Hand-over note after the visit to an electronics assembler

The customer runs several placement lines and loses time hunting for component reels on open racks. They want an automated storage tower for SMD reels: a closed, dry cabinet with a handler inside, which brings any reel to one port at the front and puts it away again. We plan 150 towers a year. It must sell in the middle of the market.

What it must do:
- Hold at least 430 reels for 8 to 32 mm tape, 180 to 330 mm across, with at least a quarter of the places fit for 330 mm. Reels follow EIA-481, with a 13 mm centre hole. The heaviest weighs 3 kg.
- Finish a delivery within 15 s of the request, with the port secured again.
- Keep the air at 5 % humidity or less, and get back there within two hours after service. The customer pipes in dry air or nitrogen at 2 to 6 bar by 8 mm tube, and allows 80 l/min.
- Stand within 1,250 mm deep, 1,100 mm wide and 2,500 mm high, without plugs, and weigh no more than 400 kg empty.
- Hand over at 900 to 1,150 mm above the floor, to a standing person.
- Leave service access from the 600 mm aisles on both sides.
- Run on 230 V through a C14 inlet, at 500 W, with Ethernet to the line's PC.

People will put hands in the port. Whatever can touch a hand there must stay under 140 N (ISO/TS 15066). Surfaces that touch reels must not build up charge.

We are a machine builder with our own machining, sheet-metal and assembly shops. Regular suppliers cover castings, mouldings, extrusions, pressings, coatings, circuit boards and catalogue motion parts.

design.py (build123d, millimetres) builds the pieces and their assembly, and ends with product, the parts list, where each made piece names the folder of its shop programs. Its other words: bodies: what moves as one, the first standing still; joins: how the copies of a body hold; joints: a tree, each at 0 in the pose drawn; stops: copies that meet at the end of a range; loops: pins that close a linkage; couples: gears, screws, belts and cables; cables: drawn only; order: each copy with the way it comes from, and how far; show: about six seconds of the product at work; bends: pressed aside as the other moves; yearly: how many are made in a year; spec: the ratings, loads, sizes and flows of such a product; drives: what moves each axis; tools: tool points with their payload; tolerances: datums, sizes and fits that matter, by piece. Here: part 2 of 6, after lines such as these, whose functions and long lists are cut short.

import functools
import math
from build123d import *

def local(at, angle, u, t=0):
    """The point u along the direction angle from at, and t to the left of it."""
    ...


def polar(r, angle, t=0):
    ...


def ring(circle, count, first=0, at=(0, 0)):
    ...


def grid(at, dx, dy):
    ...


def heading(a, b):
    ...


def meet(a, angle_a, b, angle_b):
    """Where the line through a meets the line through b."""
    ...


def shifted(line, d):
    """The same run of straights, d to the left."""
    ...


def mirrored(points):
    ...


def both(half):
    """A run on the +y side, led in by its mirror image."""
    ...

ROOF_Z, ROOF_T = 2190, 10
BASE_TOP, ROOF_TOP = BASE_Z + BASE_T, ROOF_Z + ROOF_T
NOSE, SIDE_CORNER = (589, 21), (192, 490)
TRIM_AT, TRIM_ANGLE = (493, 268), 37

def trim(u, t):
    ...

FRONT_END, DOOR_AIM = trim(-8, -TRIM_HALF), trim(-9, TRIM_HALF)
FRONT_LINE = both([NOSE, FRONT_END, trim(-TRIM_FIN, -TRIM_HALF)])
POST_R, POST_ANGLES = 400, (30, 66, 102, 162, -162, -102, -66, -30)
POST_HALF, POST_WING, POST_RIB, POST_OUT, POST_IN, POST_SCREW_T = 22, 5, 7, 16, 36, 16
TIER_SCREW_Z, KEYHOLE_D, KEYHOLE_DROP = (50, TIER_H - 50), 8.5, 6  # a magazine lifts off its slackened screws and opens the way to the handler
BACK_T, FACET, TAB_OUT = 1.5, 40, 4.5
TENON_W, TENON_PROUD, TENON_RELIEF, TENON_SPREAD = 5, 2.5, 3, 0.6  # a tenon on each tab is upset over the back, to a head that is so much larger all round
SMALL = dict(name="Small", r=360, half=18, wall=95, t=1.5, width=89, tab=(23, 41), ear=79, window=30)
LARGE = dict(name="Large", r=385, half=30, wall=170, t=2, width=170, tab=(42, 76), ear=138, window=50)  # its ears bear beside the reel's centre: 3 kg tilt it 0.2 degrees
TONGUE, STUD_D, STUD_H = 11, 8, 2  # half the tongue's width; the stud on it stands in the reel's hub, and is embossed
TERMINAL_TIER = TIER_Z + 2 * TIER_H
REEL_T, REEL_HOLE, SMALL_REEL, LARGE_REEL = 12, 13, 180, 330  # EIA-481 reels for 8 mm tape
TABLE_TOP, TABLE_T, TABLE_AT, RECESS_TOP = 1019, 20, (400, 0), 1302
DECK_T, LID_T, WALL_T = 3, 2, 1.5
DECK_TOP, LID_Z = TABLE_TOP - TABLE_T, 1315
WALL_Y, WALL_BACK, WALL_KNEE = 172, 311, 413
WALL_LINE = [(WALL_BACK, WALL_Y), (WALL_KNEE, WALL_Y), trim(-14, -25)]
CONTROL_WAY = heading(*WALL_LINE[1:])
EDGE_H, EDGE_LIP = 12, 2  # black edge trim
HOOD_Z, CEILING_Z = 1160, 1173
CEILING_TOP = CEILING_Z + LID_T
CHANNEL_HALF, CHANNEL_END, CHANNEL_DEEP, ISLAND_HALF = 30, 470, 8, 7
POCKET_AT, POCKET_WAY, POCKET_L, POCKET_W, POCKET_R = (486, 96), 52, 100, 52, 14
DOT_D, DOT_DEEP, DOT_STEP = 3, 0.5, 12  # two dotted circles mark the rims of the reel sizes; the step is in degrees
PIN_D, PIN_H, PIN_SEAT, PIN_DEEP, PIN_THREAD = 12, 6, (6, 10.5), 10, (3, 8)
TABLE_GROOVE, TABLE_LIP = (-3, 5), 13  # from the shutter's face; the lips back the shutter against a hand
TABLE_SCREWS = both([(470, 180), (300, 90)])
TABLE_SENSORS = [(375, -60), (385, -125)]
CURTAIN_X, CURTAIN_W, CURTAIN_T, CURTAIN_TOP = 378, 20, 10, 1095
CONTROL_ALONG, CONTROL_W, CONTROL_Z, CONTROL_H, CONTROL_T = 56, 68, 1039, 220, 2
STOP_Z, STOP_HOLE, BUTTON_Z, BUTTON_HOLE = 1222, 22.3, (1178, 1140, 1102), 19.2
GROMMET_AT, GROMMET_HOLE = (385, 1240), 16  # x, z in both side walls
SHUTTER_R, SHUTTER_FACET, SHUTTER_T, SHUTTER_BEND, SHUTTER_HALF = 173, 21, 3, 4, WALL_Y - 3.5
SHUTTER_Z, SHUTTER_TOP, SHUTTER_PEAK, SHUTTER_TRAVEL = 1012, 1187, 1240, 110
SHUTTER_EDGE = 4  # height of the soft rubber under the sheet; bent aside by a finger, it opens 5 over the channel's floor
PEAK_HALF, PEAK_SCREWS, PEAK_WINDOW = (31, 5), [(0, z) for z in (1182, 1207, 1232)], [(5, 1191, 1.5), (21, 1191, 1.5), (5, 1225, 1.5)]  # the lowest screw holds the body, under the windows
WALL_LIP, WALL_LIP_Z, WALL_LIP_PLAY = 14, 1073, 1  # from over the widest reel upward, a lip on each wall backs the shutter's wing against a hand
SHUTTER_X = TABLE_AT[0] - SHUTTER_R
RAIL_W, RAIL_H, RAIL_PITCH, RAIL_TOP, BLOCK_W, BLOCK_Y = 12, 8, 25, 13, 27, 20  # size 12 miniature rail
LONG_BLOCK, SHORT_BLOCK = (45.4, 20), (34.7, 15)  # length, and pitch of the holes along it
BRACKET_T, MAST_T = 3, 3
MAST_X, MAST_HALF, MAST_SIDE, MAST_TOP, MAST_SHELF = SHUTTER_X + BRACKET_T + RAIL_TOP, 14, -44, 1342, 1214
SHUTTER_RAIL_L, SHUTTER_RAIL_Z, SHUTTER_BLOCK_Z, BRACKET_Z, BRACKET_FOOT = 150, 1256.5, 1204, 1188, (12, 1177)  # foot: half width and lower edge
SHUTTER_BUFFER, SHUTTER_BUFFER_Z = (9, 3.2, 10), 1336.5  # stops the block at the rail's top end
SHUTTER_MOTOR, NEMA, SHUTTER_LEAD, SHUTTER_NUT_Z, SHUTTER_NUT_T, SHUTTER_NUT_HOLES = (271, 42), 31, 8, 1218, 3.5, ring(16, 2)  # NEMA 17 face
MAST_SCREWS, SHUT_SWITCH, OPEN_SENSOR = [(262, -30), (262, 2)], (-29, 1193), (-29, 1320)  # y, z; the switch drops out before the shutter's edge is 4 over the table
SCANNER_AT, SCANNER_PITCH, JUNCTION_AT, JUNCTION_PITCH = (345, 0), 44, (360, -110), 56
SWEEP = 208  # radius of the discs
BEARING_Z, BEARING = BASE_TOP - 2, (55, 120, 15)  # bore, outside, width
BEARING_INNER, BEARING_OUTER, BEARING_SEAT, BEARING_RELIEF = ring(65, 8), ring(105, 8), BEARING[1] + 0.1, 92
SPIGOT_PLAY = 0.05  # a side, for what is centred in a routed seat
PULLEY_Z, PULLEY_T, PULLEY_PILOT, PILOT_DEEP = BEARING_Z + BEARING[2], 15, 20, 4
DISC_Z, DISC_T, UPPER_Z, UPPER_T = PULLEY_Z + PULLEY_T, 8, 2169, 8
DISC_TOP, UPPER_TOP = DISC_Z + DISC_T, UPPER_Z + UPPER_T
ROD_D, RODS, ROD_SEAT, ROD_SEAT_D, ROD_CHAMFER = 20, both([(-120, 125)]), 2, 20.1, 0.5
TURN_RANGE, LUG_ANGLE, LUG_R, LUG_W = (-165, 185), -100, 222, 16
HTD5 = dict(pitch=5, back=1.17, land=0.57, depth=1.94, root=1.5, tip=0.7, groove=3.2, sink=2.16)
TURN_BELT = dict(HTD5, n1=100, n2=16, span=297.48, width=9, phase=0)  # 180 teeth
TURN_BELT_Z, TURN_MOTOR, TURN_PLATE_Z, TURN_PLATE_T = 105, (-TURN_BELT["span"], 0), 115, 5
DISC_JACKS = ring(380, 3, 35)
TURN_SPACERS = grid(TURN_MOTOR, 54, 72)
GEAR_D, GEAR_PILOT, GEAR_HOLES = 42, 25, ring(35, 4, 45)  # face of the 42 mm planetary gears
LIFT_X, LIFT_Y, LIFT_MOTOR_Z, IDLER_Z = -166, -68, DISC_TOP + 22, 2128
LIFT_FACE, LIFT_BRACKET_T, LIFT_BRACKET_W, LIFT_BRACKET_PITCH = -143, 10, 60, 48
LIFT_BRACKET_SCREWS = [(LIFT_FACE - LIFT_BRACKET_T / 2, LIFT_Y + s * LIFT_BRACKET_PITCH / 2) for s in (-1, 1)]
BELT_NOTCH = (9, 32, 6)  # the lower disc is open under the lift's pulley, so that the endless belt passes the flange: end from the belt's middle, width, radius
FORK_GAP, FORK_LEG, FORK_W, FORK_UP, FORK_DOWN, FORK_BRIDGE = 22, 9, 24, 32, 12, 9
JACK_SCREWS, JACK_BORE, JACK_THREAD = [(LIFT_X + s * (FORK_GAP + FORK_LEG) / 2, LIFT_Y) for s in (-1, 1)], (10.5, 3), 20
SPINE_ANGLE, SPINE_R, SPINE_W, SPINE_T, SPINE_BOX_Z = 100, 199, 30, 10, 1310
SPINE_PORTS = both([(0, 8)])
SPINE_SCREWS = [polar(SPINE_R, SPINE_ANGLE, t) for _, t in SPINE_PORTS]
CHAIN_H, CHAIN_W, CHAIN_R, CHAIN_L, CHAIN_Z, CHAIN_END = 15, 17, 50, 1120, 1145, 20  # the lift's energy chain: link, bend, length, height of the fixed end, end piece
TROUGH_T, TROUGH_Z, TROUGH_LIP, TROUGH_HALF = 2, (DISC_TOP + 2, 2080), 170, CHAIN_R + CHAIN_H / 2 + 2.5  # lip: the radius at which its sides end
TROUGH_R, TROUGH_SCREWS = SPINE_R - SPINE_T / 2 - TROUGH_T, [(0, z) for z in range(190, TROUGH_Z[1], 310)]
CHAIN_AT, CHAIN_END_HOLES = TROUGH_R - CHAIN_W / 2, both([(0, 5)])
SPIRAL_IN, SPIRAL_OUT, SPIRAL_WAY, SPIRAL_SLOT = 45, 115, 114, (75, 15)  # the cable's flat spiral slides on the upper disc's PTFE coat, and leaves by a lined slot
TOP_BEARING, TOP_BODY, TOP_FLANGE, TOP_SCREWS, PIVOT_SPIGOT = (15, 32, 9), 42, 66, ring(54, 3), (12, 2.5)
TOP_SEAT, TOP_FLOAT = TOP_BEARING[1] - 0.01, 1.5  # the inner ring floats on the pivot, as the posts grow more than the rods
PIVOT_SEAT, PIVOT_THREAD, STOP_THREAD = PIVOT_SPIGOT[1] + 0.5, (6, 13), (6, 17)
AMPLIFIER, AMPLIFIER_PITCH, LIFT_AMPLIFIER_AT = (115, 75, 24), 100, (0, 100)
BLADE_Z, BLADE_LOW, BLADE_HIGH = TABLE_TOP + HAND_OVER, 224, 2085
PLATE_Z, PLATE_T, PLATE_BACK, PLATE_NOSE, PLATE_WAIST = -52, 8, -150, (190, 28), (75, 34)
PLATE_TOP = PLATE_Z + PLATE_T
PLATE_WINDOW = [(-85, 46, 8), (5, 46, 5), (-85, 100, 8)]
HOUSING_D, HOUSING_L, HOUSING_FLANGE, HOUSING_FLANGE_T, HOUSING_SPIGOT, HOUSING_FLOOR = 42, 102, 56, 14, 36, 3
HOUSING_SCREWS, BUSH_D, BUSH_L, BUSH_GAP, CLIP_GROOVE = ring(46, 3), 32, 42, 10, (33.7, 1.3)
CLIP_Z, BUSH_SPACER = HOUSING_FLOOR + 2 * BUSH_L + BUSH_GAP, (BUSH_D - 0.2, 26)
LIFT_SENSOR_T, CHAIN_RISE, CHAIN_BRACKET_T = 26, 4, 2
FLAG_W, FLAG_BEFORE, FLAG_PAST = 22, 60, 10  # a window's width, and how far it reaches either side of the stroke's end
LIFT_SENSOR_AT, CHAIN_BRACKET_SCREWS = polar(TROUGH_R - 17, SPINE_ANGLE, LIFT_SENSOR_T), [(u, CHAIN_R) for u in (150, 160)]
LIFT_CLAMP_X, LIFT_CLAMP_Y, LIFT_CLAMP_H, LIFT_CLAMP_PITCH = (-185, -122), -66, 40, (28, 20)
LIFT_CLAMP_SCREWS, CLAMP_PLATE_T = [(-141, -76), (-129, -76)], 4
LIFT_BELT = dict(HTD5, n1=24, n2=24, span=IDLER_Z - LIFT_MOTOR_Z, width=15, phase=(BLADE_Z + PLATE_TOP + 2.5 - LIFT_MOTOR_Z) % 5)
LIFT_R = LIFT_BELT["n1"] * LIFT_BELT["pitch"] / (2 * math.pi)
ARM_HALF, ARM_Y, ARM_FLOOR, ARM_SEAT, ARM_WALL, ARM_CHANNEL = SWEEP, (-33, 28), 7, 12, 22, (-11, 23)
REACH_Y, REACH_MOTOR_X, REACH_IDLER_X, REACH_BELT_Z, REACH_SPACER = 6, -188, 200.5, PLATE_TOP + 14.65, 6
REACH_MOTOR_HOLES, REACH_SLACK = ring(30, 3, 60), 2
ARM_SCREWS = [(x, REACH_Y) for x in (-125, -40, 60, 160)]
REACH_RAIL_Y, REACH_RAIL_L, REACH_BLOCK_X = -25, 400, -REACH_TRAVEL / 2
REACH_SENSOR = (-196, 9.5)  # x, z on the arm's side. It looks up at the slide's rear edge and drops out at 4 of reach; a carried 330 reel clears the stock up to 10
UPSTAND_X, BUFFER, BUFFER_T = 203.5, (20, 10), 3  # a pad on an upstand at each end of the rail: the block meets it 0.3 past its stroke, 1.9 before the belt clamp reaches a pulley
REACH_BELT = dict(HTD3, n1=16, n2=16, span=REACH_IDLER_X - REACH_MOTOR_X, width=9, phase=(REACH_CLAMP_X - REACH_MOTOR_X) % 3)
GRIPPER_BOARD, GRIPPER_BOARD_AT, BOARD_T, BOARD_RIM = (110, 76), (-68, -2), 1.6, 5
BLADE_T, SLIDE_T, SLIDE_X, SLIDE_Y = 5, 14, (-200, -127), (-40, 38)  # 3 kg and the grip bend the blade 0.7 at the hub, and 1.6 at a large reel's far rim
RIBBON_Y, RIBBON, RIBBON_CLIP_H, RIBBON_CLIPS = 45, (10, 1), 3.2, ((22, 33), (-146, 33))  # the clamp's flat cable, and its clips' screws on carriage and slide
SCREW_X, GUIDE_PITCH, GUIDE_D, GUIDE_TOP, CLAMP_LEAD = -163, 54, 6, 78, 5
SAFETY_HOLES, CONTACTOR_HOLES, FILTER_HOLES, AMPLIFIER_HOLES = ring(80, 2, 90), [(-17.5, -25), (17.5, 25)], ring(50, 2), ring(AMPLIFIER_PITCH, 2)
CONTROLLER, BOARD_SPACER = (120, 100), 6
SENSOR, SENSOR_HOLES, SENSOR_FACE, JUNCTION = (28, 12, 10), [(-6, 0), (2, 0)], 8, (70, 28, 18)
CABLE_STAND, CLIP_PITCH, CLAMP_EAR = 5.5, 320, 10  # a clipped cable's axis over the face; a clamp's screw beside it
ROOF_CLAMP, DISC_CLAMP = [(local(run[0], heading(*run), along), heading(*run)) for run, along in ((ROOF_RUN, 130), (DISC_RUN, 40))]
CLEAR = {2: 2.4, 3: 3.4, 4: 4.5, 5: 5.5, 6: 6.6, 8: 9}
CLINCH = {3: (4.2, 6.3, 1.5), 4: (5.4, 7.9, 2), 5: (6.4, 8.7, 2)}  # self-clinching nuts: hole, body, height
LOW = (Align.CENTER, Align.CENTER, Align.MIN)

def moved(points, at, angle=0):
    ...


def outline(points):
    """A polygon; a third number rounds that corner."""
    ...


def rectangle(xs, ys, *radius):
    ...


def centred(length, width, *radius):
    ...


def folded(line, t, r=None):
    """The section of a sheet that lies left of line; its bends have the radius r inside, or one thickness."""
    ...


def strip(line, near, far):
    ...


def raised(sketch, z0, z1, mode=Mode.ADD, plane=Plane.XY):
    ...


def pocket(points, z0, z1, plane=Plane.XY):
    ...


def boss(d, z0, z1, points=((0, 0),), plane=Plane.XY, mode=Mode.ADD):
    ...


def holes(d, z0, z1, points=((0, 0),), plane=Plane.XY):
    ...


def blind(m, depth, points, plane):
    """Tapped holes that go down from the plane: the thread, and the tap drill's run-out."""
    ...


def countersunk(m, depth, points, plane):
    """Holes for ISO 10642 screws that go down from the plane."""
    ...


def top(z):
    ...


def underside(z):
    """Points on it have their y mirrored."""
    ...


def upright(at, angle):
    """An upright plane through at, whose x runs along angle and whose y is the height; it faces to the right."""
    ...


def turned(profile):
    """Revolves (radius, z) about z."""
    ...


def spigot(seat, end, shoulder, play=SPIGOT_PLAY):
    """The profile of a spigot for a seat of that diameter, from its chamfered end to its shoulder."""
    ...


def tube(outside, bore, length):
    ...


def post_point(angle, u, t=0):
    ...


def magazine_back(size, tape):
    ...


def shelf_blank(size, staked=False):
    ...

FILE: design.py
def shelf(size, staked=True):
    t, width, behind = size["t"], TENON_W + 2 * TENON_SPREAD, size["wall"] + BACK_T + 0.02
    height = TENON_PROUD * TENON_W * t / (width * (t + 2 * TENON_SPREAD))  # the head has the metal of the tenon's end
    with BuildPart() as part:
        add(shelf_blank(size, staked))
        if staked:
            with Locations(*both([(behind + height / 2, size["tab"][0] + TENON_W / 2, -t / 2)])):
                Box(height, width, t + 2 * TENON_SPREAD)
        Cone(STUD_D / 2 + STUD_H, STUD_D / 2, STUD_H, align=LOW)
        with Locations((0, 0, -size["t"])):
            Cone(STUD_D / 2 + STUD_H, STUD_D / 2, STUD_H, align=LOW, mode=Mode.SUBTRACT)
    return part.part


def make_small_shelf():
    return shelf(SMALL)


def make_large_shelf():
    return shelf(LARGE)


def make_small_back(tape):
    return magazine_back(SMALL, tape)


def make_large_back(tape):
    return magazine_back(LARGE, tape)


def make_reel(d):
    with BuildPart() as part:
        r, tape = d / 2, 0.42 * d
        turned([(REEL_HOLE / 2, 0), (r, 0), (r, 1.5), (tape, 1.5), (tape, REEL_T - 1.5), (r, REEL_T - 1.5), (r, REEL_T), (REEL_HOLE / 2, REEL_T)])
        for angle in (60, 180, 300):
            for z in (0, REEL_T - 1.5):
                pocket([(*polar(u * r, angle, t * r), 3) for u, t in both([(0.78, 0.16), (0.36, 0.06)])], z, z + 1.5)
    return part.part


# ---------------------------------------------------------------- terminal
def shutter_line(r, half):
    """Five facets round the back of the table, r from its pin, from +y to -y."""
    corners = [local(TABLE_AT, 180 - k * SHUTTER_FACET, r / math.cos(math.radians(SHUTTER_FACET / 2))) for k in (0.5, 1.5)]
    return both([*corners, meet(corners[1], 90 - 2 * SHUTTER_FACET, (0, half), 0)])[::-1]


def terminal_front(inset, t):
    """The nose, and the corner where the front facet meets the line t beside the trim post."""
    nose = shifted(FRONT_LINE, inset)[3]
    return [nose, meet(nose, heading(NOSE, FRONT_END), trim(0, t), TRIM_ANGLE)]


EAR_ANGLE, EAR_T, EAR_H, EAR_RELIEF = POST_ANGLES[0], (-9, -25), 32, -28
EAR_EDGE = (post_point(EAR_ANGLE, 0, EAR_RELIEF), EAR_ANGLE)  # the plate's edge runs on beside the unfolded ear


def terminal_plate(t, rear, up, hole_z):
    """Deck or lid, with an ear for each front post."""
    root = 2 * t
    side = [post_point(EAR_ANGLE, u, v) for u, v in ((45, EAR_T[0]), (root, EAR_T[0]), (root, EAR_T[1]), (root + 2.5, EAR_T[1]), (root + 2.5, EAR_RELIEF))]
    with BuildPart() as part:
        raised(outline(both([*terminal_front(4, -23.2), trim(-50, -23.2), *side, *rear])), 0, t)
        ear = folded([(root + 1, 0), (0, 0), (0, EAR_H)][::-1] if up else [(root + 1, t), (0, t), (0, t - EAR_H)], t)
        for s in (1, -1):
            angle = s * EAR_ANGLE
            raised(ear, *sorted(-s * v for v in EAR_T), plane=upright(post_point(angle, 0), angle))
            holes(CLEAR[4], -1, t + 1, [(-s * POST_SCREW_T, hole_z)], upright(post_point(angle, 0), angle + 90))
    return part.part


def make_terminal_deck():
    rear = shutter_line(SHUTTER_R - 3, WALL_Y - 3)[:3]
    with BuildPart() as part:
        add(terminal_plate(DECK_T, [meet(*EAR_EDGE, rear[1], heading(*rear[:2])), *rear[1:]], True, TERMINAL_TIER + TIER_SCREW_Z[0] - DECK_TOP + DECK_T))
        holes(CLEAR[5] + 1, 0, DECK_T, TABLE_SCREWS)
        holes(8, 0, DECK_T, TABLE_SENSORS)
        holes(9, 0, DECK_T, [TABLE_AT])
        holes(CLEAR[3], 0, DECK_T, both([(CURTAIN_X, WALL_Y + CURTAIN_T / 2)]))
    return part.part


def make_terminal_lid():
    return terminal_plate(LID_T, [(*meet(*EAR_EDGE, (0, WALL_Y - 12), 0), 3), (WALL_KNEE - 15, WALL_Y - 30, 10)], False, TERMINAL_TIER + TIER_SCREW_Z[1] - LID_Z)


CONTROL_FACE = upright(local(WALL_LINE[1], CONTROL_WAY, CONTROL_ALONG), CONTROL_WAY)


def side_wall(controls):
    with BuildPart() as part:
        raised(folded(WALL_LINE, WALL_T), 0, LID_Z - DECK_TOP)
        face, (root, corner) = upright((0, WALL_Y), 0), shutter_line(SHUTTER_R + SHUTTER_T + WALL_LIP_PLAY, WALL_Y)[:2]
        pocket(rectangle((WALL_BACK - 2, root[0] + 2), (WALL_LIP_Z - 2 - DECK_TOP, LID_Z), 0.8), -3, 1, face)
        raised(folded([local(root, heading(root, corner), WALL_LIP), root, (root[0] + 4, WALL_Y)], WALL_T), WALL_LIP_Z - DECK_TOP, LID_Z - DECK_TOP)
        pocket(rectangle((CURTAIN_X - CURTAIN_W / 2 - 0.2, CURTAIN_X + CURTAIN_W / 2 + 0.2), (-1, CURTAIN_TOP - DECK_TOP + 0.2)), -3, 1, face)
        holes(GROMMET_HOLE, -3, 1, [(GROMMET_AT[0], GROMMET_AT[1] - DECK_TOP)], face)
        if controls:
            holes(STOP_HOLE, -3, 1, [(0, STOP_Z - DECK_TOP)], CONTROL_FACE)
            holes(BUTTON_HOLE, -3, 1, [(0, z - DECK_TOP) for z in BUTTON_Z], CONTROL_FACE)
        else:
            mirror(about=Plane.XZ, mode=Mode.REPLACE)
    return part.part


def make_right_wall():
    return side_wall(True)


def make_left_wall():
    return side_wall(False)


def make_hood():
    with BuildPart() as part:
        Box(LID_Z - HOOD_Z - EDGE_LIP, 2 * WALL_Y, WALL_T, align=(Align.MIN, Align.CENTER, Align.MIN))
    return part.part


HOOD_X = WALL_KNEE - 1.5 - WALL_T


def make_port_ceiling():
    with BuildPart() as part:
        raised(outline([(HOOD_X, -WALL_Y), (HOOD_X, WALL_Y), *shutter_line(SHUTTER_R - 2, WALL_Y)]), 0, LID_T)
        pocket(rectangle((SCANNER_AT[0] - 12, SCANNER_AT[0] + 12), (-15, 15), 3), 0, LID_T)
        holes(CLINCH[4][0], 0, LID_T, MAST_SCREWS)
        holes(CLEAR[3], 0, LID_T, ring(SCANNER_PITCH, 2, 90, SCANNER_AT))
        holes(CLINCH[3][0], 0, LID_T, ring(JUNCTION_PITCH, 2, 0, JUNCTION_AT))
    return part.part


def table_outline():
    nose = shifted(FRONT_LINE, 4)[3]
    wall = shifted(WALL_LINE, -0.5)
    lip, edge, facet = SHUTTER_R + TABLE_LIP, SHUTTER_R + TABLE_GROOVE[0], 180 - SHUTTER_FACET
    rear = [*shutter_line(lip, wall[0][1])[:2], (*local(TABLE_AT, facet, lip), 3), (*local(TABLE_AT, facet, edge), 7), shutter_line(edge, wall[0][1])[2]]
    return both([nose, (*meet(nose, heading(NOSE, FRONT_END), wall[1], CONTROL_WAY), 1), (*wall[1], 10), *rear])


def groove_line():
    return shutter_line(SHUTTER_R + sum(TABLE_GROOVE) / 2, WALL_Y + 8)


def channel_outline():
    return both([(TABLE_AT[0] - ISLAND_HALF, ISLAND_HALF, ISLAND_HALF - 0.5), (CHANNEL_END, ISLAND_HALF, 9), (CHANNEL_END, CHANNEL_HALF, 9), (SHUTTER_X - 20, CHANNEL_HALF)])


def finger_pocket(side):
    return [(*p, POCKET_R) for p in moved(rectangle((-POCKET_L / 2, POCKET_L / 2), (-POCKET_W / 2, POCKET_W / 2)), (POCKET_AT[0], side * POCKET_AT[1]), side * POCKET_WAY)]


def table_dots():
    def on_top(x, y):
        across = local((0, 0), -POCKET_WAY, x - POCKET_AT[0], abs(y) - POCKET_AT[1])[1]
        return abs(across) > POCKET_W / 2 + DOT_D if x > TABLE_AT[0] else abs(y) > CHANNEL_HALF + DOT_D

    return [p for reel in (SMALL_REEL, LARGE_REEL) for p in ring(reel, 360 // DOT_STEP, 0, TABLE_AT) if on_top(*p)]


def make_table():
    with BuildPart() as part:
        raised(outline(table_outline()), -TABLE_T, 0)
        half = (TABLE_GROOVE[1] - TABLE_GROOVE[0]) / 2
        for recess in (channel_outline(), finger_pocket(1), finger_pocket(-1), strip(groove_line(), -half, half)):
            pocket(recess, -CHANNEL_DEEP, 0)
        holes(DOT_D, -DOT_DEEP, 0, table_dots())
        holes(PIN_SEAT[0], -PIN_SEAT[1], 0, [TABLE_AT])
        holes(CLEAR[3], -TABLE_T, 0, [TABLE_AT])
        holes(8.5, -TABLE_T, 0, TABLE_SENSORS)
        blind(5, 14.5, TABLE_SCREWS, underside(-TABLE_T))
    return part.part


PIN_R = (PIN_SEAT[0] - 0.15) / 2
PIN_PROFILE = [(0, -PIN_DEEP), (PIN_R - 0.5, -PIN_DEEP), (PIN_R, 0.5 - PIN_DEEP), (PIN_R, 0), (PIN_D / 2, 0), (PIN_D / 2, PIN_H - 1.5), (PIN_D / 2 - 1.5, PIN_H), (0, PIN_H)]


def make_table_pin():
    with BuildPart() as part:
        turned(PIN_PROFILE)
        blind(*PIN_THREAD, [(0, 0)], underside(-PIN_DEEP))
    return part.part


def make_control_plate():
    with BuildPart() as part:
        raised(outline(rectangle((-CONTROL_W / 2, CONTROL_W / 2), (0, CONTROL_H), 14)), 0, CONTROL_T)
        holes(STOP_HOLE, 0, CONTROL_T, [(0, STOP_Z - CONTROL_Z)])
        holes(BUTTON_HOLE, 0, CONTROL_T, [(0, z - CONTROL_Z) for z in BUTTON_Z])
    return part.part


SHUTTER_BLOCK_HOLES = grid((0, SHUTTER_BLOCK_Z), BLOCK_Y, SHORT_BLOCK[1])


def make_shutter():
    face, (root, tip) = Plane((SHUTTER_X - SHUTTER_T, 0, -SHUTTER_Z), x_dir=(0, 1, 0), z_dir=(1, 0, 0)), PEAK_HALF
    with BuildPart() as part:
        raised(folded(shutter_line(SHUTTER_R, SHUTTER_HALF)[::-1], SHUTTER_T, SHUTTER_BEND), SHUTTER_EDGE, SHUTTER_TOP - SHUTTER_Z)
        raised(outline([(-root, SHUTTER_TOP), (root, SHUTTER_TOP), (tip, SHUTTER_PEAK, 4), (-tip, SHUTTER_PEAK, 4)]), 0, SHUTTER_T, plane=face)
        for side in (-1, 1):
            pocket([(side * y, z, r) for y, z, r in PEAK_WINDOW], 0, SHUTTER_T, face)
        holes(CLEAR[3], 0, SHUTTER_T, PEAK_SCREWS, face)
    return part.part


def make_shutter_edge():  # as thick as the sheet, to pass the groove and the walls' lips
    with BuildPart() as part:
        raised(folded(shutter_line(SHUTTER_R, SHUTTER_HALF)[::-1], SHUTTER_T, SHUTTER_BEND), 0, SHUTTER_EDGE)
    return part.part


NUT_SEAT = SHUTTER_NUT_Z + SHUTTER_NUT_T


def make_shutter_bracket():
    x, y, head = *SHUTTER_MOTOR, NUT_SEAT + BRACKET_T
    with BuildPart() as part:
        raised(folded([(x + 14, head), (SHUTTER_X, head), (SHUTTER_X, head - 10)], BRACKET_T), -y - 14, 14 - y, plane=Plane.XZ)
        tab = [(5, head - 7, 2), (5, SHUTTER_PEAK - 4, 3), (-5, SHUTTER_PEAK - 4, 3), (-5, head - 7, 2)]
        half, low = BRACKET_FOOT
        foot = [(-half, BRACKET_Z, 2), (-half, low, 3), (half, low, 3), (half, BRACKET_Z, 2)]
        raised(outline([(MAST_SIDE, BRACKET_Z, 3), *foot, (y + 14, BRACKET_Z, 3), (y + 14, head - 7), *tab, (MAST_SIDE, head - 7, 3)]), SHUTTER_X, SHUTTER_X + BRACKET_T, plane=Plane.YZ)
        countersunk(3, BRACKET_T, SHUTTER_BLOCK_HOLES, upright((SHUTTER_X, 0), -90))
        holes(3, SHUTTER_X, SHUTTER_X + BRACKET_T, PEAK_SCREWS, Plane.YZ)
        holes(10.4, NUT_SEAT, head, [SHUTTER_MOTOR])
        holes(CLEAR[3], NUT_SEAT, head, moved(SHUTTER_NUT_HOLES, SHUTTER_MOTOR))
    return part.part


SHUTTER_RAIL_HOLES = [(k - 2.5) * RAIL_PITCH for k in range(6)]


def make_shutter_mast():
    (x, y), foot, face = SHUTTER_MOTOR, CEILING_TOP, (MAST_X, MAST_X + MAST_T)
    with BuildPart() as part:
        raised(outline([(MAST_SIDE, foot + 7), (MAST_HALF, foot + 7), (MAST_HALF, foot + 9), (y + 23, foot + 9), (y + 23, MAST_SHELF - 9), (MAST_HALF, MAST_SHELF - 9),
                        (MAST_HALF, MAST_TOP, 3), (MAST_SIDE, MAST_TOP, 3)]), *face, plane=Plane.YZ)
        raised(folded([(MAST_X, foot + 8), (MAST_X, foot), (MAST_X + 30, foot)], MAST_T), -MAST_HALF, -MAST_SIDE, plane=Plane.XZ)
        raised(folded([(x + 23, MAST_SHELF), (MAST_X, MAST_SHELF), (MAST_X, MAST_SHELF - 10)], MAST_T), -y - 23, 23 - y, plane=Plane.XZ)
        holes(3, *face, [(0, SHUTTER_RAIL_Z + z) for z in SHUTTER_RAIL_HOLES] + [(0, SHUTTER_BUFFER_Z)], Plane.YZ)
        holes(3, *face, moved(SENSOR_HOLES, SHUT_SWITCH) + moved(SENSOR_HOLES, OPEN_SENSOR), Plane.YZ)
        holes(CLEAR[4], foot, foot + MAST_T, MAST_SCREWS)
        holes(22.4, MAST_SHELF - MAST_T, MAST_SHELF, [SHUTTER_MOTOR])
        holes(CLEAR[3], MAST_SHELF - MAST_T, MAST_SHELF, grid(SHUTTER_MOTOR, NEMA, NEMA))
    return part.part


def make_shutter_motor():
    with BuildPart() as part:
        raised(outline(rectangle((-21.15, 21.15), (-21.15, 21.15), 4)), -34, 0)
        boss(22, 0, 2)
        holes(8.1, -10, 2)
        holes(3, -4.5, 0, grid((0, 0), NEMA, NEMA))
    return part.part


SHUTTER_SCREW_L = MAST_TOP + 1 - MAST_SHELF + MAST_T


def make_shutter_screw():
    with BuildPart() as part:
        boss(8, -10, SHUTTER_SCREW_L)
    return part.part


def make_shutter_nut():
    with BuildPart() as part:
        turned([(4.02, 0), (11, 0), (11, SHUTTER_NUT_T), (5.1, SHUTTER_NUT_T), (5.1, 15), (4.02, 15)])
        holes(3, 0, SHUTTER_NUT_T, SHUTTER_NUT_HOLES)
    return part.part


def make_stop_body():
    with BuildPart() as part:
        turned([(0, -16), (11, -16), (11, 0), (22, 0), (22, 2, 1), (14.5, 4), (14.5, 11, 1), (6.05, 11), (6.05, 0), (0, 0)])
    return part.part


def make_stop_head():
    with BuildPart() as part:
        turned([(0, 0), (6, 0), (6, 16), (11, 16), (14, 20), (14, 28, 4), (0, 30)])
    return part.part


def make_stop_contacts():
    with BuildPart() as part:
        raised(outline(rectangle((-14, 14), (-19, 19), 2)), -47, -16)
    return part.part


def make_push_button():
    with BuildPart() as part:
        turned([(0, -30), (8.5, -30), (8.5, -16), (9.5, -16), (9.5, 0), (11, 0), (11, 0.8), (9.5, 2), (8.4, 2), (8.4, 1.2), (7.2, 1.2), (7.2, 2.3, 0.5), (0, 2.3)])
    return part.part


def make_light_curtain():
    with BuildPart() as part:
        Box(CURTAIN_W, CURTAIN_T, CURTAIN_TOP - DECK_TOP, align=LOW)
        holes(3, 0, 8)
    return part.part


def make_table_sensor():
    with BuildPart() as part:
        boss(8, -29, 0)
    return part.part


def make_grommet():
    with BuildPart() as part:
        r = GROMMET_HOLE / 2
        turned([(6, -2), (r + 2, -2, 0.8), (r + 2, 0), (r, 0), (r, WALL_T), (r + 2, WALL_T), (r + 2, WALL_T + 2, 0.8), (6, WALL_T + 2)])
    return part.part


# ---------------------------------------------------------------- belts, pulleys and motors
def belt_point(belt, s, h):
    """The point s along the loop, clockwise from the top of pulley 1, and h outside the pitch line; pulley 2 lies along x."""
    r1, r2, span = belt["n1"] * belt["pitch"] / (2 * math.pi), belt["n2"] * belt["pitch"] / (2 * math.pi), belt["span"]
    a = math.asin((r1 - r2) / span)
    run, wrap = span * math.cos(a), r2 * (math.pi - 2 * a)
    s %= 2 * run + wrap + r1 * (math.pi + 2 * a)
    if s < run:
        return local((0, 0), -math.degrees(a), s, r1 + h)
    if s < run + wrap:
        return local((span, 0), 90 - math.degrees(a + (s - run) / r2), r2 + h)
    if s < 2 * run + wrap:
        return local((span, 0), 180 + math.degrees(a), s - run - wrap, r2 + h)
    return polar(r1 + h, math.degrees(a - (s - 2 * run - wrap) / r1) - 90)


def belt_teeth(belt):
    r1, r2 = belt["n1"] * belt["pitch"] / (2 * math.pi), belt["n2"] * belt["pitch"] / (2 * math.pi)
    a = math.asin((r1 - r2) / belt["span"])
    count = round((2 * belt["span"] * math.cos(a) + r1 * (math.pi + 2 * a) + r2 * (math.pi - 2 * a)) / belt["pitch"])
    return [(k + 0.5) * belt["pitch"] + belt["phase"] for k in range(count)]


def groove_angle(belt, pulley):
    """Where a tooth of the belt lies on pulley 1 or 2."""
    tooth = (min if pulley == 1 else max)(belt_point(belt, s, 0) for s in belt_teeth(belt))
    return heading((0 if pulley == 1 else belt["span"], 0), tooth)


def make_belt(belt):
    land, tip, z = -belt["land"], -belt["land"] - belt["depth"], -belt["width"] / 2
    tooth = [(-belt["root"], land), (-belt["tip"], tip), (belt["tip"], tip), (belt["root"], land)]
    inside = Wire.make_polygon([(*belt_point(belt, s + u, h), z) for s in belt_teeth(belt) for u, h in tooth])
    r1, r2 = [belt[n] * belt["pitch"] / (2 * math.pi) + belt["back"] for n in ("n1", "n2")]
    a = 90 - math.degrees(math.asin((r1 - r2) / belt["span"]))
    (low1, high1), (low2, high2) = both([polar(r1, a)]), both([local((belt["span"], 0), a, r2)])
    with BuildPart() as part:
        with BuildLine(top(z)) as back:
            Line(high1, high2)
            ThreePointArc(high2, (belt["span"] + r2, 0), low2)
            Line(low2, low1)
            ThreePointArc(low1, (-r1, 0), high1)
        extrude(Face(back.wire(), [inside]), amount=belt["width"], dir=(0, 0, 1))
    return part.part


def tip_radius(belt, teeth):
    return teeth * belt["pitch"] / (2 * math.pi) - belt["land"]


def toothed(belt, teeth):
    r = tip_radius(belt, teeth)
    with BuildSketch() as sketch:
        Circle(r)
        with PolarLocations(r - belt["sink"] + belt["groove"], teeth):
            SlotOverall(2 * belt["groove"], belt["groove"], mode=Mode.SUBTRACT)
    return sketch.sketch


# bought pulleys: teeth, flange diameter and thickness, width between the flanges, hub diameter and length, bore, set screw
TURN_PINION = dict(belt=TURN_BELT, teeth=16, flange=28, rim=1.5, face=11, hub=17, neck=8, bore=8, screw=4)
LIFT_PULLEY = dict(belt=LIFT_BELT, teeth=24, flange=42, rim=1.5, face=17, hub=27, neck=8, bore=12, screw=5)
REACH_PULLEY = dict(belt=REACH_BELT, teeth=16, flange=18, rim=1.2, face=10.3, hub=12, neck=7, bore=5, screw=3)
KEY, KEY_L, KEY_OUT, FLAT = 4, 16, 1.5, 0.5


def hub_end(p):
    return -p["face"] / 2 - p["rim"] - p["neck"]


def make_pulley(p, idler_bore=0):
    """The origin is the middle of the teeth; the hub lies below."""
    half = p["face"] / 2
    with BuildPart() as part:
        raised(toothed(p["belt"], p["teeth"]), -half, half)
        boss(p["flange"], half, half + p["rim"])
        boss(p["flange"], -half - p["rim"], -half)
        if not idler_bore:
            boss(p["hub"], hub_end(p), -half - p["rim"])
            holes(p["screw"], 0, p["hub"], [(0, hub_end(p) + p["neck"] / 2)], Plane.YZ)
            if p is LIFT_PULLEY:
                pocket(rectangle((0, p["bore"] / 2 + KEY_OUT + 0.3), (-KEY / 2, KEY / 2)), hub_end(p), half + p["rim"])
        holes(idler_bore or p["bore"], hub_end(p), half + p["rim"])
    return part.part


def make_idler_core(p, d, m, length):
    """The inner rings of an idler's bearings, with their sleeve."""
    with BuildPart() as part:
        boss(d - 0.1, -p["face"] / 2 - p["rim"], p["face"] / 2 + p["rim"])
        boss(m + 3, -length / 2, length / 2)
        holes(m + 0.1, -length / 2, length / 2)
    return part.part


def make_motor_shaft(d, length, keyed=False):
    with BuildPart() as part:
        boss(d, -10, length)
        if keyed:
            pocket(rectangle((d / 2 + KEY_OUT - KEY, d), (-KEY / 2, KEY / 2)), length - 1 - KEY_L, length - 1)
        else:
            pocket(rectangle((d / 2 - FLAT, d), (-d, d)), 5, length)
    return part.part


def make_gearhead(d, length, pilot, shaft, m, points, deep):
    """Its face is at z = 0, and the shaft points up."""
    with BuildPart() as part:
        turned([(0, -length), (d / 2, -length), (d / 2, -0.6), (d / 2 - 0.6, 0), (pilot / 2, 0), (pilot / 2, 2), (shaft / 2 + 0.03, 2), (shaft / 2 + 0.03, -10), (0, -10)])
        holes(m, -deep, 0, points)
    return part.part


def make_can(d, length):
    """A motor, brake or encoder behind a gearhead."""
    with BuildPart() as part:
        boss(d, -length, 0)
        chamfer(part.edges().filter_by(GeomType.CIRCLE), 0.8)
    return part.part


# ---------------------------------------------------------------- turning column
def make_bearing_outer_ring():
    with BuildPart() as part:
        boss(BEARING[1], 0, BEARING[2])
        holes(85.1, 0, BEARING[2])
        holes(CLEAR[5], 0, BEARING[2], BEARING_OUTER)
        holes(9.5, BEARING[2] - 5.4, BEARING[2], BEARING_OUTER)
    return part.part


def make_bearing_inner_ring():
    with BuildPart() as part:
        boss(85, 0, BEARING[2])
        holes(BEARING[0], 0, BEARING[2])
        holes(5, 0, BEARING[2], BEARING_INNER)
    return part.part


TURN_PULLEY_R = tip_radius(TURN_BELT, TURN_BELT["n1"])

TURN_GROOVE = groove_angle(TURN_BELT, 1)
TURN_PULLEY_PROFILE = [(0, -5), *spigot(BEARING[0], -5, 0, SPIGOT_PLAY / 2), (40, 0), (40, 1), (TURN_PULLEY_R, 1), (TURN_PULLEY_R, PULLEY_T), (0, PULLEY_T)]


def make_turn_pulley():
    with BuildPart() as part:
        turned(TURN_PULLEY_PROFILE)
        with BuildSketch():
            with PolarLocations(TURN_PULLEY_R - HTD5["sink"] + HTD5["groove"], TURN_BELT["n1"], TURN_GROOVE):
                SlotOverall(2 * HTD5["groove"], HTD5["groove"])
        extrude(amount=PULLEY_T, mode=Mode.SUBTRACT)
        holes(CLEAR[5], 0, PULLEY_T, BEARING_INNER)
        holes(5, TURN_PULLEY_PROFILE[0][1], PULLEY_T)
        holes(PULLEY_PILOT, PULLEY_T - PILOT_DEEP, PULLEY_T)
    return part.part


PLUG_END, PLUG_HEAD = 0.5 - PILOT_DEEP - DISC_T, (PULLEY_PILOT / 2 + 2, 3)
PLUG_OUTSIDE = [*spigot(PULLEY_PILOT, PLUG_END, 0), (PLUG_HEAD[0], 0), PLUG_HEAD]


def make_centring_plug():  # through the lower disc into the pulley
    with BuildPart() as part:
        turned([(0, PLUG_END), *PLUG_OUTSIDE, (0, PLUG_HEAD[1])])
        holes(CLEAR[5], PLUG_END, PLUG_HEAD[1])
    return part.part


def make_turn_motor_plate():
    with BuildPart() as part:
        with BuildSketch():
            RectangleRounded(80, 92, 6)
            Circle(GEAR_PILOT / 2 + 0.1, mode=Mode.SUBTRACT)
            with Locations(*GEAR_HOLES):
                Circle(CLEAR[4] / 2, mode=Mode.SUBTRACT)
            with Locations(*moved(TURN_SPACERS, (-TURN_MOTOR[0], 0))):  # slots to tension the belt
                SlotCenterToCenter(6, CLEAR[6], mode=Mode.SUBTRACT)
        extrude(amount=TURN_PLATE_T)
    return part.part


STOP_H = DISC_TOP + 2 - BASE_TOP
STOP_PROFILE = [(0, 0), (9, 0), (9, STOP_H - 16), (6, STOP_H - 16), (6, STOP_H - 1), (5, STOP_H), (0, STOP_H)]


def make_stop_post():
    with BuildPart() as part:
        turned(STOP_PROFILE)
        blind(*STOP_THREAD, [(0, 0)], underside(0))
    return part.part


def make_lower_disc():
    with BuildPart() as part:
        boss(2 * SWEEP, 0, DISC_T)
        raised(outline([(*p, 3) for p in moved(rectangle((SWEEP - 20, LUG_R + 10), (-LUG_W / 2, LUG_W / 2)), (0, 0), LUG_ANGLE)]), 0, DISC_T)
        end, width, radius = BELT_NOTCH
        pocket(rectangle((-SWEEP - radius, LIFT_X + end), (LIFT_Y - width / 2, LIFT_Y + width / 2), radius), 0, DISC_T)
        holes(PULLEY_PILOT, 0, DISC_T)
        holes(80, 0, DISC_T, [polar(140, a) for a in (15, -25, -68)])
        holes(CLEAR[5], 0, DISC_T, BEARING_INNER)
        holes(8, 0, DISC_T, DISC_JACKS)
        holes(ROD_SEAT_D, DISC_T - ROD_SEAT, DISC_T, RODS)
        countersunk(8, DISC_T, RODS, underside(0))
        countersunk(5, DISC_T, mirrored(LIFT_BRACKET_SCREWS + SPINE_SCREWS), underside(0))
        countersunk(4, DISC_T, mirrored(moved(AMPLIFIER_HOLES, LIFT_AMPLIFIER_AT)), underside(0))
    return part.part


SLOT_PLACE = (polar(SPIRAL_SLOT[0] / 2, SPIRAL_WAY, -SPIRAL_IN), SPIRAL_WAY)


def make_upper_disc():
    with BuildPart() as part:
        boss(2 * SWEEP, 0, UPPER_T)
        with BuildSketch():
            with Locations(SLOT_PLACE[0]):
                SlotOverall(*SPIRAL_SLOT, SPIRAL_WAY)
        extrude(amount=UPPER_T, mode=Mode.SUBTRACT)
        holes(3, 0, UPPER_T, [local(*DISC_CLAMP, 0, -CLAMP_EAR)])
        countersunk(6, UPPER_T, [(0, 0)], underside(0))
        holes(PIVOT_SPIGOT[0], UPPER_T - PIVOT_SEAT, UPPER_T)
        holes(ROD_SEAT_D, 0, ROD_SEAT, RODS)
        holes(CLEAR[5], 0, UPPER_T, JACK_SCREWS)
        holes(JACK_BORE[0], UPPER_T - JACK_BORE[1], UPPER_T, JACK_SCREWS)
        countersunk(8, UPPER_T, RODS, top(UPPER_T))
        countersunk(5, UPPER_T, SPINE_SCREWS, top(UPPER_T))
    return part.part


def make_slot_grommet():
    length, width = SPIRAL_SLOT
    with BuildPart() as part:
        for more, z0, z1, mode in ((0, 0, UPPER_T, Mode.ADD), (4, -1, 0, Mode.ADD), (4, UPPER_T, UPPER_T + 1, Mode.ADD), (-3, -1, UPPER_T + 1, Mode.SUBTRACT)):
            with BuildSketch(top(z0)):
                SlotOverall(length + more, width + more)
            extrude(amount=z1 - z0, mode=mode)
    return part.part


ROD_L, SPINE_L = UPPER_Z - DISC_TOP + 2 * ROD_SEAT, UPPER_Z - DISC_TOP
LIFT_BUFFERS = BLADE_LOW + PLATE_Z - 1 - DISC_TOP, UPPER_Z - BLADE_HIGH - PLATE_Z - HOUSING_L - 1
FLAG_Z = [z + PLATE_TOP + SENSOR[2] / 2 + side * (FLAG_PAST - FLAG_BEFORE) / 2 for z, side in ((BLADE_LOW, -1), (BLADE_HIGH, 1))]
SPINE_BOX_HOLES = ring(JUNCTION_PITCH, 2, 90, (0, SPINE_BOX_Z))


def make_lift_rod():
    with BuildPart() as part:
        boss(ROD_D, 0, ROD_L)
        chamfer(part.edges().filter_by(GeomType.CIRCLE), ROD_CHAMFER)
        blind(8, 22, [(0, 0)], top(ROD_L))
        blind(8, 22, [(0, 0)], underside(0))
    return part.part


def make_spine():
    with BuildPart() as part:
        Box(SPINE_T, SPINE_W, SPINE_L, align=LOW)
        blind(5, 14, SPINE_PORTS, top(SPINE_L))
        blind(5, 14, SPINE_PORTS, underside(0))
        holes(3, -SPINE_T / 2, SPINE_T / 2, moved(SPINE_BOX_HOLES + TROUGH_SCREWS, (0, -DISC_TOP)), Plane.YZ)
    return part.part


def make_chain_trough():  # guides both legs of the energy chain; one side ends over the chain's fixed end
    half, lip, (z0, z1) = TROUGH_HALF, TROUGH_LIP - TROUGH_R, TROUGH_Z
    with BuildPart() as part:
        raised(folded([(lip, half), (0, half), (0, -half), (lip, -half)], TROUGH_T), z0, z1)
        pocket(rectangle((lip, TROUGH_T), (-half - TROUGH_T, TROUGH_T - half)), CHAIN_Z + CHAIN_END, z1)
        for z in FLAG_Z:
            raised(Pos(LIFT_SENSOR_T, z) * centred(FLAG_W, FLAG_BEFORE + FLAG_PAST, 2), 0, TROUGH_T, Mode.SUBTRACT, Plane.YZ)
        holes(CLEAR[3], 0, TROUGH_T, SPINE_BOX_HOLES + moved(CHAIN_END_HOLES, (-CHAIN_R, CHAIN_Z + CHAIN_END / 2)), Plane.YZ)
        countersunk(3, TROUGH_T, TROUGH_SCREWS, upright((0, 0), -90))
    return part.part


def make_chain_end():
    """It is screwed on by either side; the cable runs along z."""
    with BuildPart() as part:
        Box(CHAIN_W, CHAIN_H, CHAIN_END, align=LOW)
        holes(6.4, 0, CHAIN_END)
        for x in (-CHAIN_W / 2, CHAIN_W / 2 - 5):
            holes(3, x, x + 5, moved(CHAIN_END_HOLES, (0, CHAIN_END / 2)), Plane.YZ)
    return part.part


LIFT_BRACKET_H, LIFT_PILOT = LIFT_MOTOR_Z - DISC_TOP, GEAR_PILOT + 0.05


def lift_bracket_outline():
    return centred(LIFT_BRACKET_W, 2 * LIFT_BRACKET_H)


def make_lift_motor_bracket():
    with BuildPart() as part:
        raised(lift_bracket_outline(), 0, LIFT_BRACKET_T)
        holes(LIFT_PILOT, 0, LIFT_BRACKET_T)
        holes(CLEAR[4], 0, LIFT_BRACKET_T, GEAR_HOLES)
        blind(5, 14, ring(LIFT_BRACKET_PITCH, 2, 0, (0, LIFT_BRACKET_T / 2)), upright((0, -LIFT_BRACKET_H), 0))
    return part.part


def fork_outline():
    return centred(FORK_GAP + 2 * FORK_LEG, FORK_W)


def make_idler_fork():
    half = FORK_GAP / 2 + FORK_LEG
    with BuildPart() as part:
        raised(fork_outline(), -FORK_DOWN, FORK_UP)
        pocket(rectangle((-FORK_GAP / 2, FORK_GAP / 2), (-FORK_W, FORK_W)), -FORK_DOWN, FORK_UP - FORK_BRIDGE)
        holes(6, -half, 0, plane=Plane.YZ)
        holes(CLEAR[6], 0, half, plane=Plane.YZ)
        blind(5, JACK_THREAD, moved(JACK_SCREWS, (-LIFT_X, -LIFT_Y)), top(FORK_UP))
    return part.part


PIVOT_H, PIVOT_SHOULDER = ROOF_Z + TOP_BEARING[2] - UPPER_TOP, ROOF_Z - TOP_FLOAT - UPPER_TOP
PIVOT_PROFILE = [(0, -PIVOT_SPIGOT[1]), *spigot(PIVOT_SPIGOT[0], -PIVOT_SPIGOT[1], 0), (12, 0), (12, 8),
                 (9.5, 8), (9.5, PIVOT_SHOULDER), (TOP_BEARING[0] / 2, PIVOT_SHOULDER), (TOP_BEARING[0] / 2, PIVOT_H - 0.8), (TOP_BEARING[0] / 2 - 0.8, PIVOT_H), (0, PIVOT_H)]


def make_top_pivot():
    with BuildPart() as part:
        turned(PIVOT_PROFILE)
        blind(*PIVOT_THREAD, [(0, 0)], underside(-PIVOT_SPIGOT[1]))
    return part.part


TOP_OUTSIDE = [*spigot(TOP_BODY, 0, ROOF_T), (TOP_FLANGE / 2, ROOF_T), (TOP_FLANGE / 2, ROOF_T + 4)]
TOP_INSIDE = [(TOP_SEAT / 2 + 0.5, 0), (TOP_SEAT / 2, 0.5), (TOP_SEAT / 2, TOP_BEARING[2] + 2)]  # the bearing sits flush with the mouth


def make_top_housing():
    with BuildPart() as part:
        turned([*TOP_OUTSIDE, (0, ROOF_T + 4), (0, TOP_BEARING[2] + 2), *TOP_INSIDE[::-1]])
        holes(CLEAR[4], ROOF_T, ROOF_T + 4, TOP_SCREWS)
    return part.part


# ---------------------------------------------------------------- carriage
def carriage_outline():
    rod = RODS[1]
    front = [PLATE_NOSE + (6,), PLATE_WAIST + (20,)]
    ear = [(*polar(u, SPINE_ANGLE, t), r) for u, t, r in ((135, 36, 15), (158, 19, 10), (183, 19, 3), (183, 34, 3), (TROUGH_LIP - 3, 34, 3), (TROUGH_LIP - 3, TROUGH_HALF + 6, 10))]
    corner = (PLATE_BACK, rod[1] + 30, 29)
    return [*mirrored([*front, (rod[0] + 12, rod[1] + 30, 29), corner])[::-1], *front, *ear, corner]


GRIPPER_BOARD_HOLES = grid((0, 0), GRIPPER_BOARD[0] - 2 * BOARD_RIM, GRIPPER_BOARD[1] - 2 * BOARD_RIM)
HOUSING_HOLES = [p for rod in RODS for p in moved(HOUSING_SCREWS, rod)]


def make_carriage_plate():
    with BuildPart() as part:
        raised(outline(carriage_outline()), 0, PLATE_T)
        pocket(PLATE_WINDOW, 0, PLATE_T)
        pocket(mirrored(PLATE_WINDOW), 0, PLATE_T)
        holes(HOUSING_SPIGOT, 0, PLATE_T, RODS)
        holes(CLEAR[4], 0, PLATE_T, HOUSING_HOLES)
        holes(4, 0, PLATE_T, ARM_SCREWS + moved(CHAIN_BRACKET_SCREWS, (0, 0), SPINE_ANGLE))
        holes(3, 0, PLATE_T, moved(GRIPPER_BOARD_HOLES, GRIPPER_BOARD_AT) + moved(SENSOR_HOLES, LIFT_SENSOR_AT, SPINE_ANGLE) + [RIBBON_CLIPS[0]])
        countersunk(5, PLATE_T, mirrored(LIFT_CLAMP_SCREWS), underside(0))
    return part.part


CHAIN_FACE = TROUGH_R - CHAIN_W - 2.5  # the moving end runs clear of the trough


def make_chain_bracket():  # x points away from the column's axis
    with BuildPart() as part:
        line = [(CHAIN_BRACKET_SCREWS[0][0] - 6, 0), (CHAIN_FACE, 0), (CHAIN_FACE, CHAIN_RISE + CHAIN_END)]
        raised(folded(line, CHAIN_BRACKET_T), -CHAIN_R - CHAIN_H / 2, CHAIN_H / 2 - CHAIN_R, plane=Plane.XZ)
        holes(CLEAR[4], 0, CHAIN_BRACKET_T, CHAIN_BRACKET_SCREWS)
        holes(CLEAR[3], CHAIN_FACE - CHAIN_BRACKET_T, CHAIN_FACE, moved(CHAIN_END_HOLES, (CHAIN_R, CHAIN_RISE + CHAIN_END / 2)), Plane.YZ)
    return part.part


def make_ribbon_clip():
    """The screw is at the origin; the flat cable runs along x."""
    y, (width, thickness) = RIBBON_Y - RIBBON_CLIPS[0][1], RIBBON
    with BuildPart() as part:
        raised(outline(rectangle((-4, 4), (-4, y + width / 2 + 1.5), 2)), 0, RIBBON_CLIP_H)
        pocket(rectangle((-4, 4), (y - width / 2, y + width / 2)), (RIBBON_CLIP_H - thickness) / 2 - 0.1, (RIBBON_CLIP_H + thickness) / 2 + 0.1)
        holes(CLEAR[3], 0, RIBBON_CLIP_H)
    return part.part


HOUSING_OUTSIDE = [*spigot(HOUSING_SPIGOT, 0, PLATE_T), (HOUSING_FLANGE / 2, PLATE_T),
                   (HOUSING_FLANGE / 2, PLATE_T + HOUSING_FLANGE_T - 1), (HOUSING_FLANGE / 2 - 1, PLATE_T + HOUSING_FLANGE_T), (HOUSING_D / 2, PLATE_T + HOUSING_FLANGE_T),
                   (HOUSING_D / 2, HOUSING_L - 1), (HOUSING_D / 2 - 1, HOUSING_L)]
HOUSING_INSIDE = [(BUSH_D / 2 + 0.6, HOUSING_L), (BUSH_D / 2, HOUSING_L - 0.6), (BUSH_D / 2, HOUSING_FLOOR), (13, HOUSING_FLOOR), (13, 0)]


def make_bush_housing():
    with BuildPart() as part:
        turned(HOUSING_OUTSIDE + HOUSING_INSIDE)
        holes(CLIP_GROOVE[0], CLIP_Z, CLIP_Z + CLIP_GROOVE[1])
        blind(4, 9, HOUSING_SCREWS, underside(PLATE_T))
    return part.part


def make_bush_spacer():
    return tube(*BUSH_SPACER, BUSH_GAP)


def make_circlip():
    with BuildPart() as part:
        boss(CLIP_GROOVE[0], 0, 1.2)
        holes(27.5, 0, 1.2)
        pocket(rectangle((0, 20), (-3, 3)), 0, 1.2)
    return part.part


LIFT_LAND = LIFT_Y - LIFT_R + HTD5["land"]
LIFT_BACK = LIFT_Y - LIFT_R - HTD5["back"]
LIFT_GROOVES = [(LIFT_X, z) for z in range(5, LIFT_CLAMP_H, HTD5["pitch"])]
LIFT_CLAMP_HOLES = grid((LIFT_X, LIFT_CLAMP_H / 2), *LIFT_CLAMP_PITCH)
GROOVE = (LIFT_BELT["width"] + 4, 3, 2)  # length, width, depth


def make_lift_belt_clamp():
    face = upright((0, LIFT_LAND), 0)
    with BuildPart() as part:
        raised(outline(rectangle(LIFT_CLAMP_X, (LIFT_LAND, LIFT_CLAMP_Y))), 0, LIFT_CLAMP_H)
        with BuildSketch(face):
            with Locations(*LIFT_GROOVES):
                SlotOverall(*GROOVE[:2])
        extrude(amount=-GROOVE[2], mode=Mode.SUBTRACT)
        blind(4, 9, LIFT_CLAMP_HOLES, face)
        blind(5, 14, mirrored(LIFT_CLAMP_SCREWS), underside(0))
    return part.part


def make_lift_clamp_plate():
    with BuildPart() as part:
        raised(outline(rectangle((-20, 20), (-18, 18), 3)), 0, CLAMP_PLATE_T)
        holes(CLEAR[4], 0, CLAMP_PLATE_T, grid((0, 0), *LIFT_CLAMP_PITCH))
    return part.part


REACH_RAIL_HOLES = [(k - 7.5) * RAIL_PITCH for k in range(16)]
REACH_MOTOR, REACH_IDLER = (REACH_MOTOR_X, REACH_Y), (REACH_IDLER_X, REACH_Y)
BUFFER_AT = ((ARM_Y[0] + ARM_CHANNEL[0]) / 2, ARM_SEAT + BUFFER[1] / 2)  # y, z


def arm_outline():
    return outline(rectangle((-ARM_HALF, ARM_HALF), ARM_Y, 3))


def make_arm():
    ends = (-ARM_HALF, ARM_HALF)
    with BuildPart() as part:
        raised(arm_outline(), 0, ARM_WALL)
        pocket(rectangle((-UPSTAND_X, UPSTAND_X), (ARM_Y[0], ARM_CHANNEL[1])), ARM_SEAT, ARM_WALL)
        pocket(rectangle(ends, ARM_CHANNEL), ARM_FLOOR, ARM_WALL)
        holes(20, 0, ARM_FLOOR, [REACH_MOTOR])
        with BuildSketch():  # slots to tension the belt
            with Locations(*moved(REACH_MOTOR_HOLES, REACH_MOTOR)):
                SlotCenterToCenter(REACH_SLACK, CLEAR[3])
        extrude(amount=ARM_FLOOR, mode=Mode.SUBTRACT)
        holes(3, 0, ARM_SEAT, [(x, REACH_RAIL_Y) for x in REACH_RAIL_HOLES] + [REACH_IDLER])
        lower, upper = moved(SENSOR_HOLES, REACH_SENSOR, 90)
        holes(3, -ARM_Y[1], -ARM_CHANNEL[1], [upper], Plane.XZ)
        blind(3, 6.5, [(-lower[0], lower[1])], upright((0, ARM_Y[1]), 180))
        countersunk(4, ARM_FLOOR, ARM_SCREWS, top(ARM_FLOOR))
    return part.part


def make_reach_buffer():
    with BuildPart() as part:
        raised(centred(*BUFFER, 1), 0, BUFFER_T)
    return part.part


def make_rail(length, places):
    with BuildPart() as part:
        Box(length, RAIL_W, RAIL_H, align=LOW)
        for y in (-RAIL_W / 2, RAIL_W / 2 - 1):  # ball tracks
            pocket(rectangle((-length, length), (y, y + 1)), 4.5, 6.5)
        holes(3.5, 0, RAIL_H, [(x, 0) for x in places])
        holes(6, 3.5, RAIL_H, [(x, 0) for x in places])
    return part.part


def make_rail_block(length, pitch):
    with BuildPart() as part:
        raised(outline(rectangle((-length / 2, length / 2), (-BLOCK_W / 2, BLOCK_W / 2), 1)), 3, RAIL_TOP)
        pocket(rectangle((-length, length), (-RAIL_W / 2 - 0.03, RAIL_W / 2 + 0.03)), 0, RAIL_H + 0.03)
        for y in (-RAIL_W / 2 - 0.1, RAIL_W / 2 - 0.9):
            raised(outline(rectangle((-length / 2, length / 2), (y, y + 1))), 4.53, 6.47)
        holes(3, RAIL_TOP - 3.5, RAIL_TOP, grid((0, 0), pitch, BLOCK_Y))
    return part.part


def board(size):
    with BuildPart() as part:
        with BuildSketch():
            RectangleRounded(*size, 2)
            with GridLocations(size[0] - 2 * BOARD_RIM, size[1] - 2 * BOARD_RIM, 2, 2):
                Circle(1.6, mode=Mode.SUBTRACT)
        extrude(amount=BOARD_T)
    return part.part


def make_gripper_board():
    return board(GRIPPER_BOARD)


def make_controller_board():
    return board(CONTROLLER)


# ---------------------------------------------------------------- gripper
SLIDE_BLOCK_HOLES = grid((REACH_BLOCK_X, REACH_RAIL_Y), LONG_BLOCK[1], BLOCK_Y)
SCREW_AT = (SCREW_X, 0)


def slide_outline():
    return outline(rectangle(SLIDE_X, SLIDE_Y, 4))
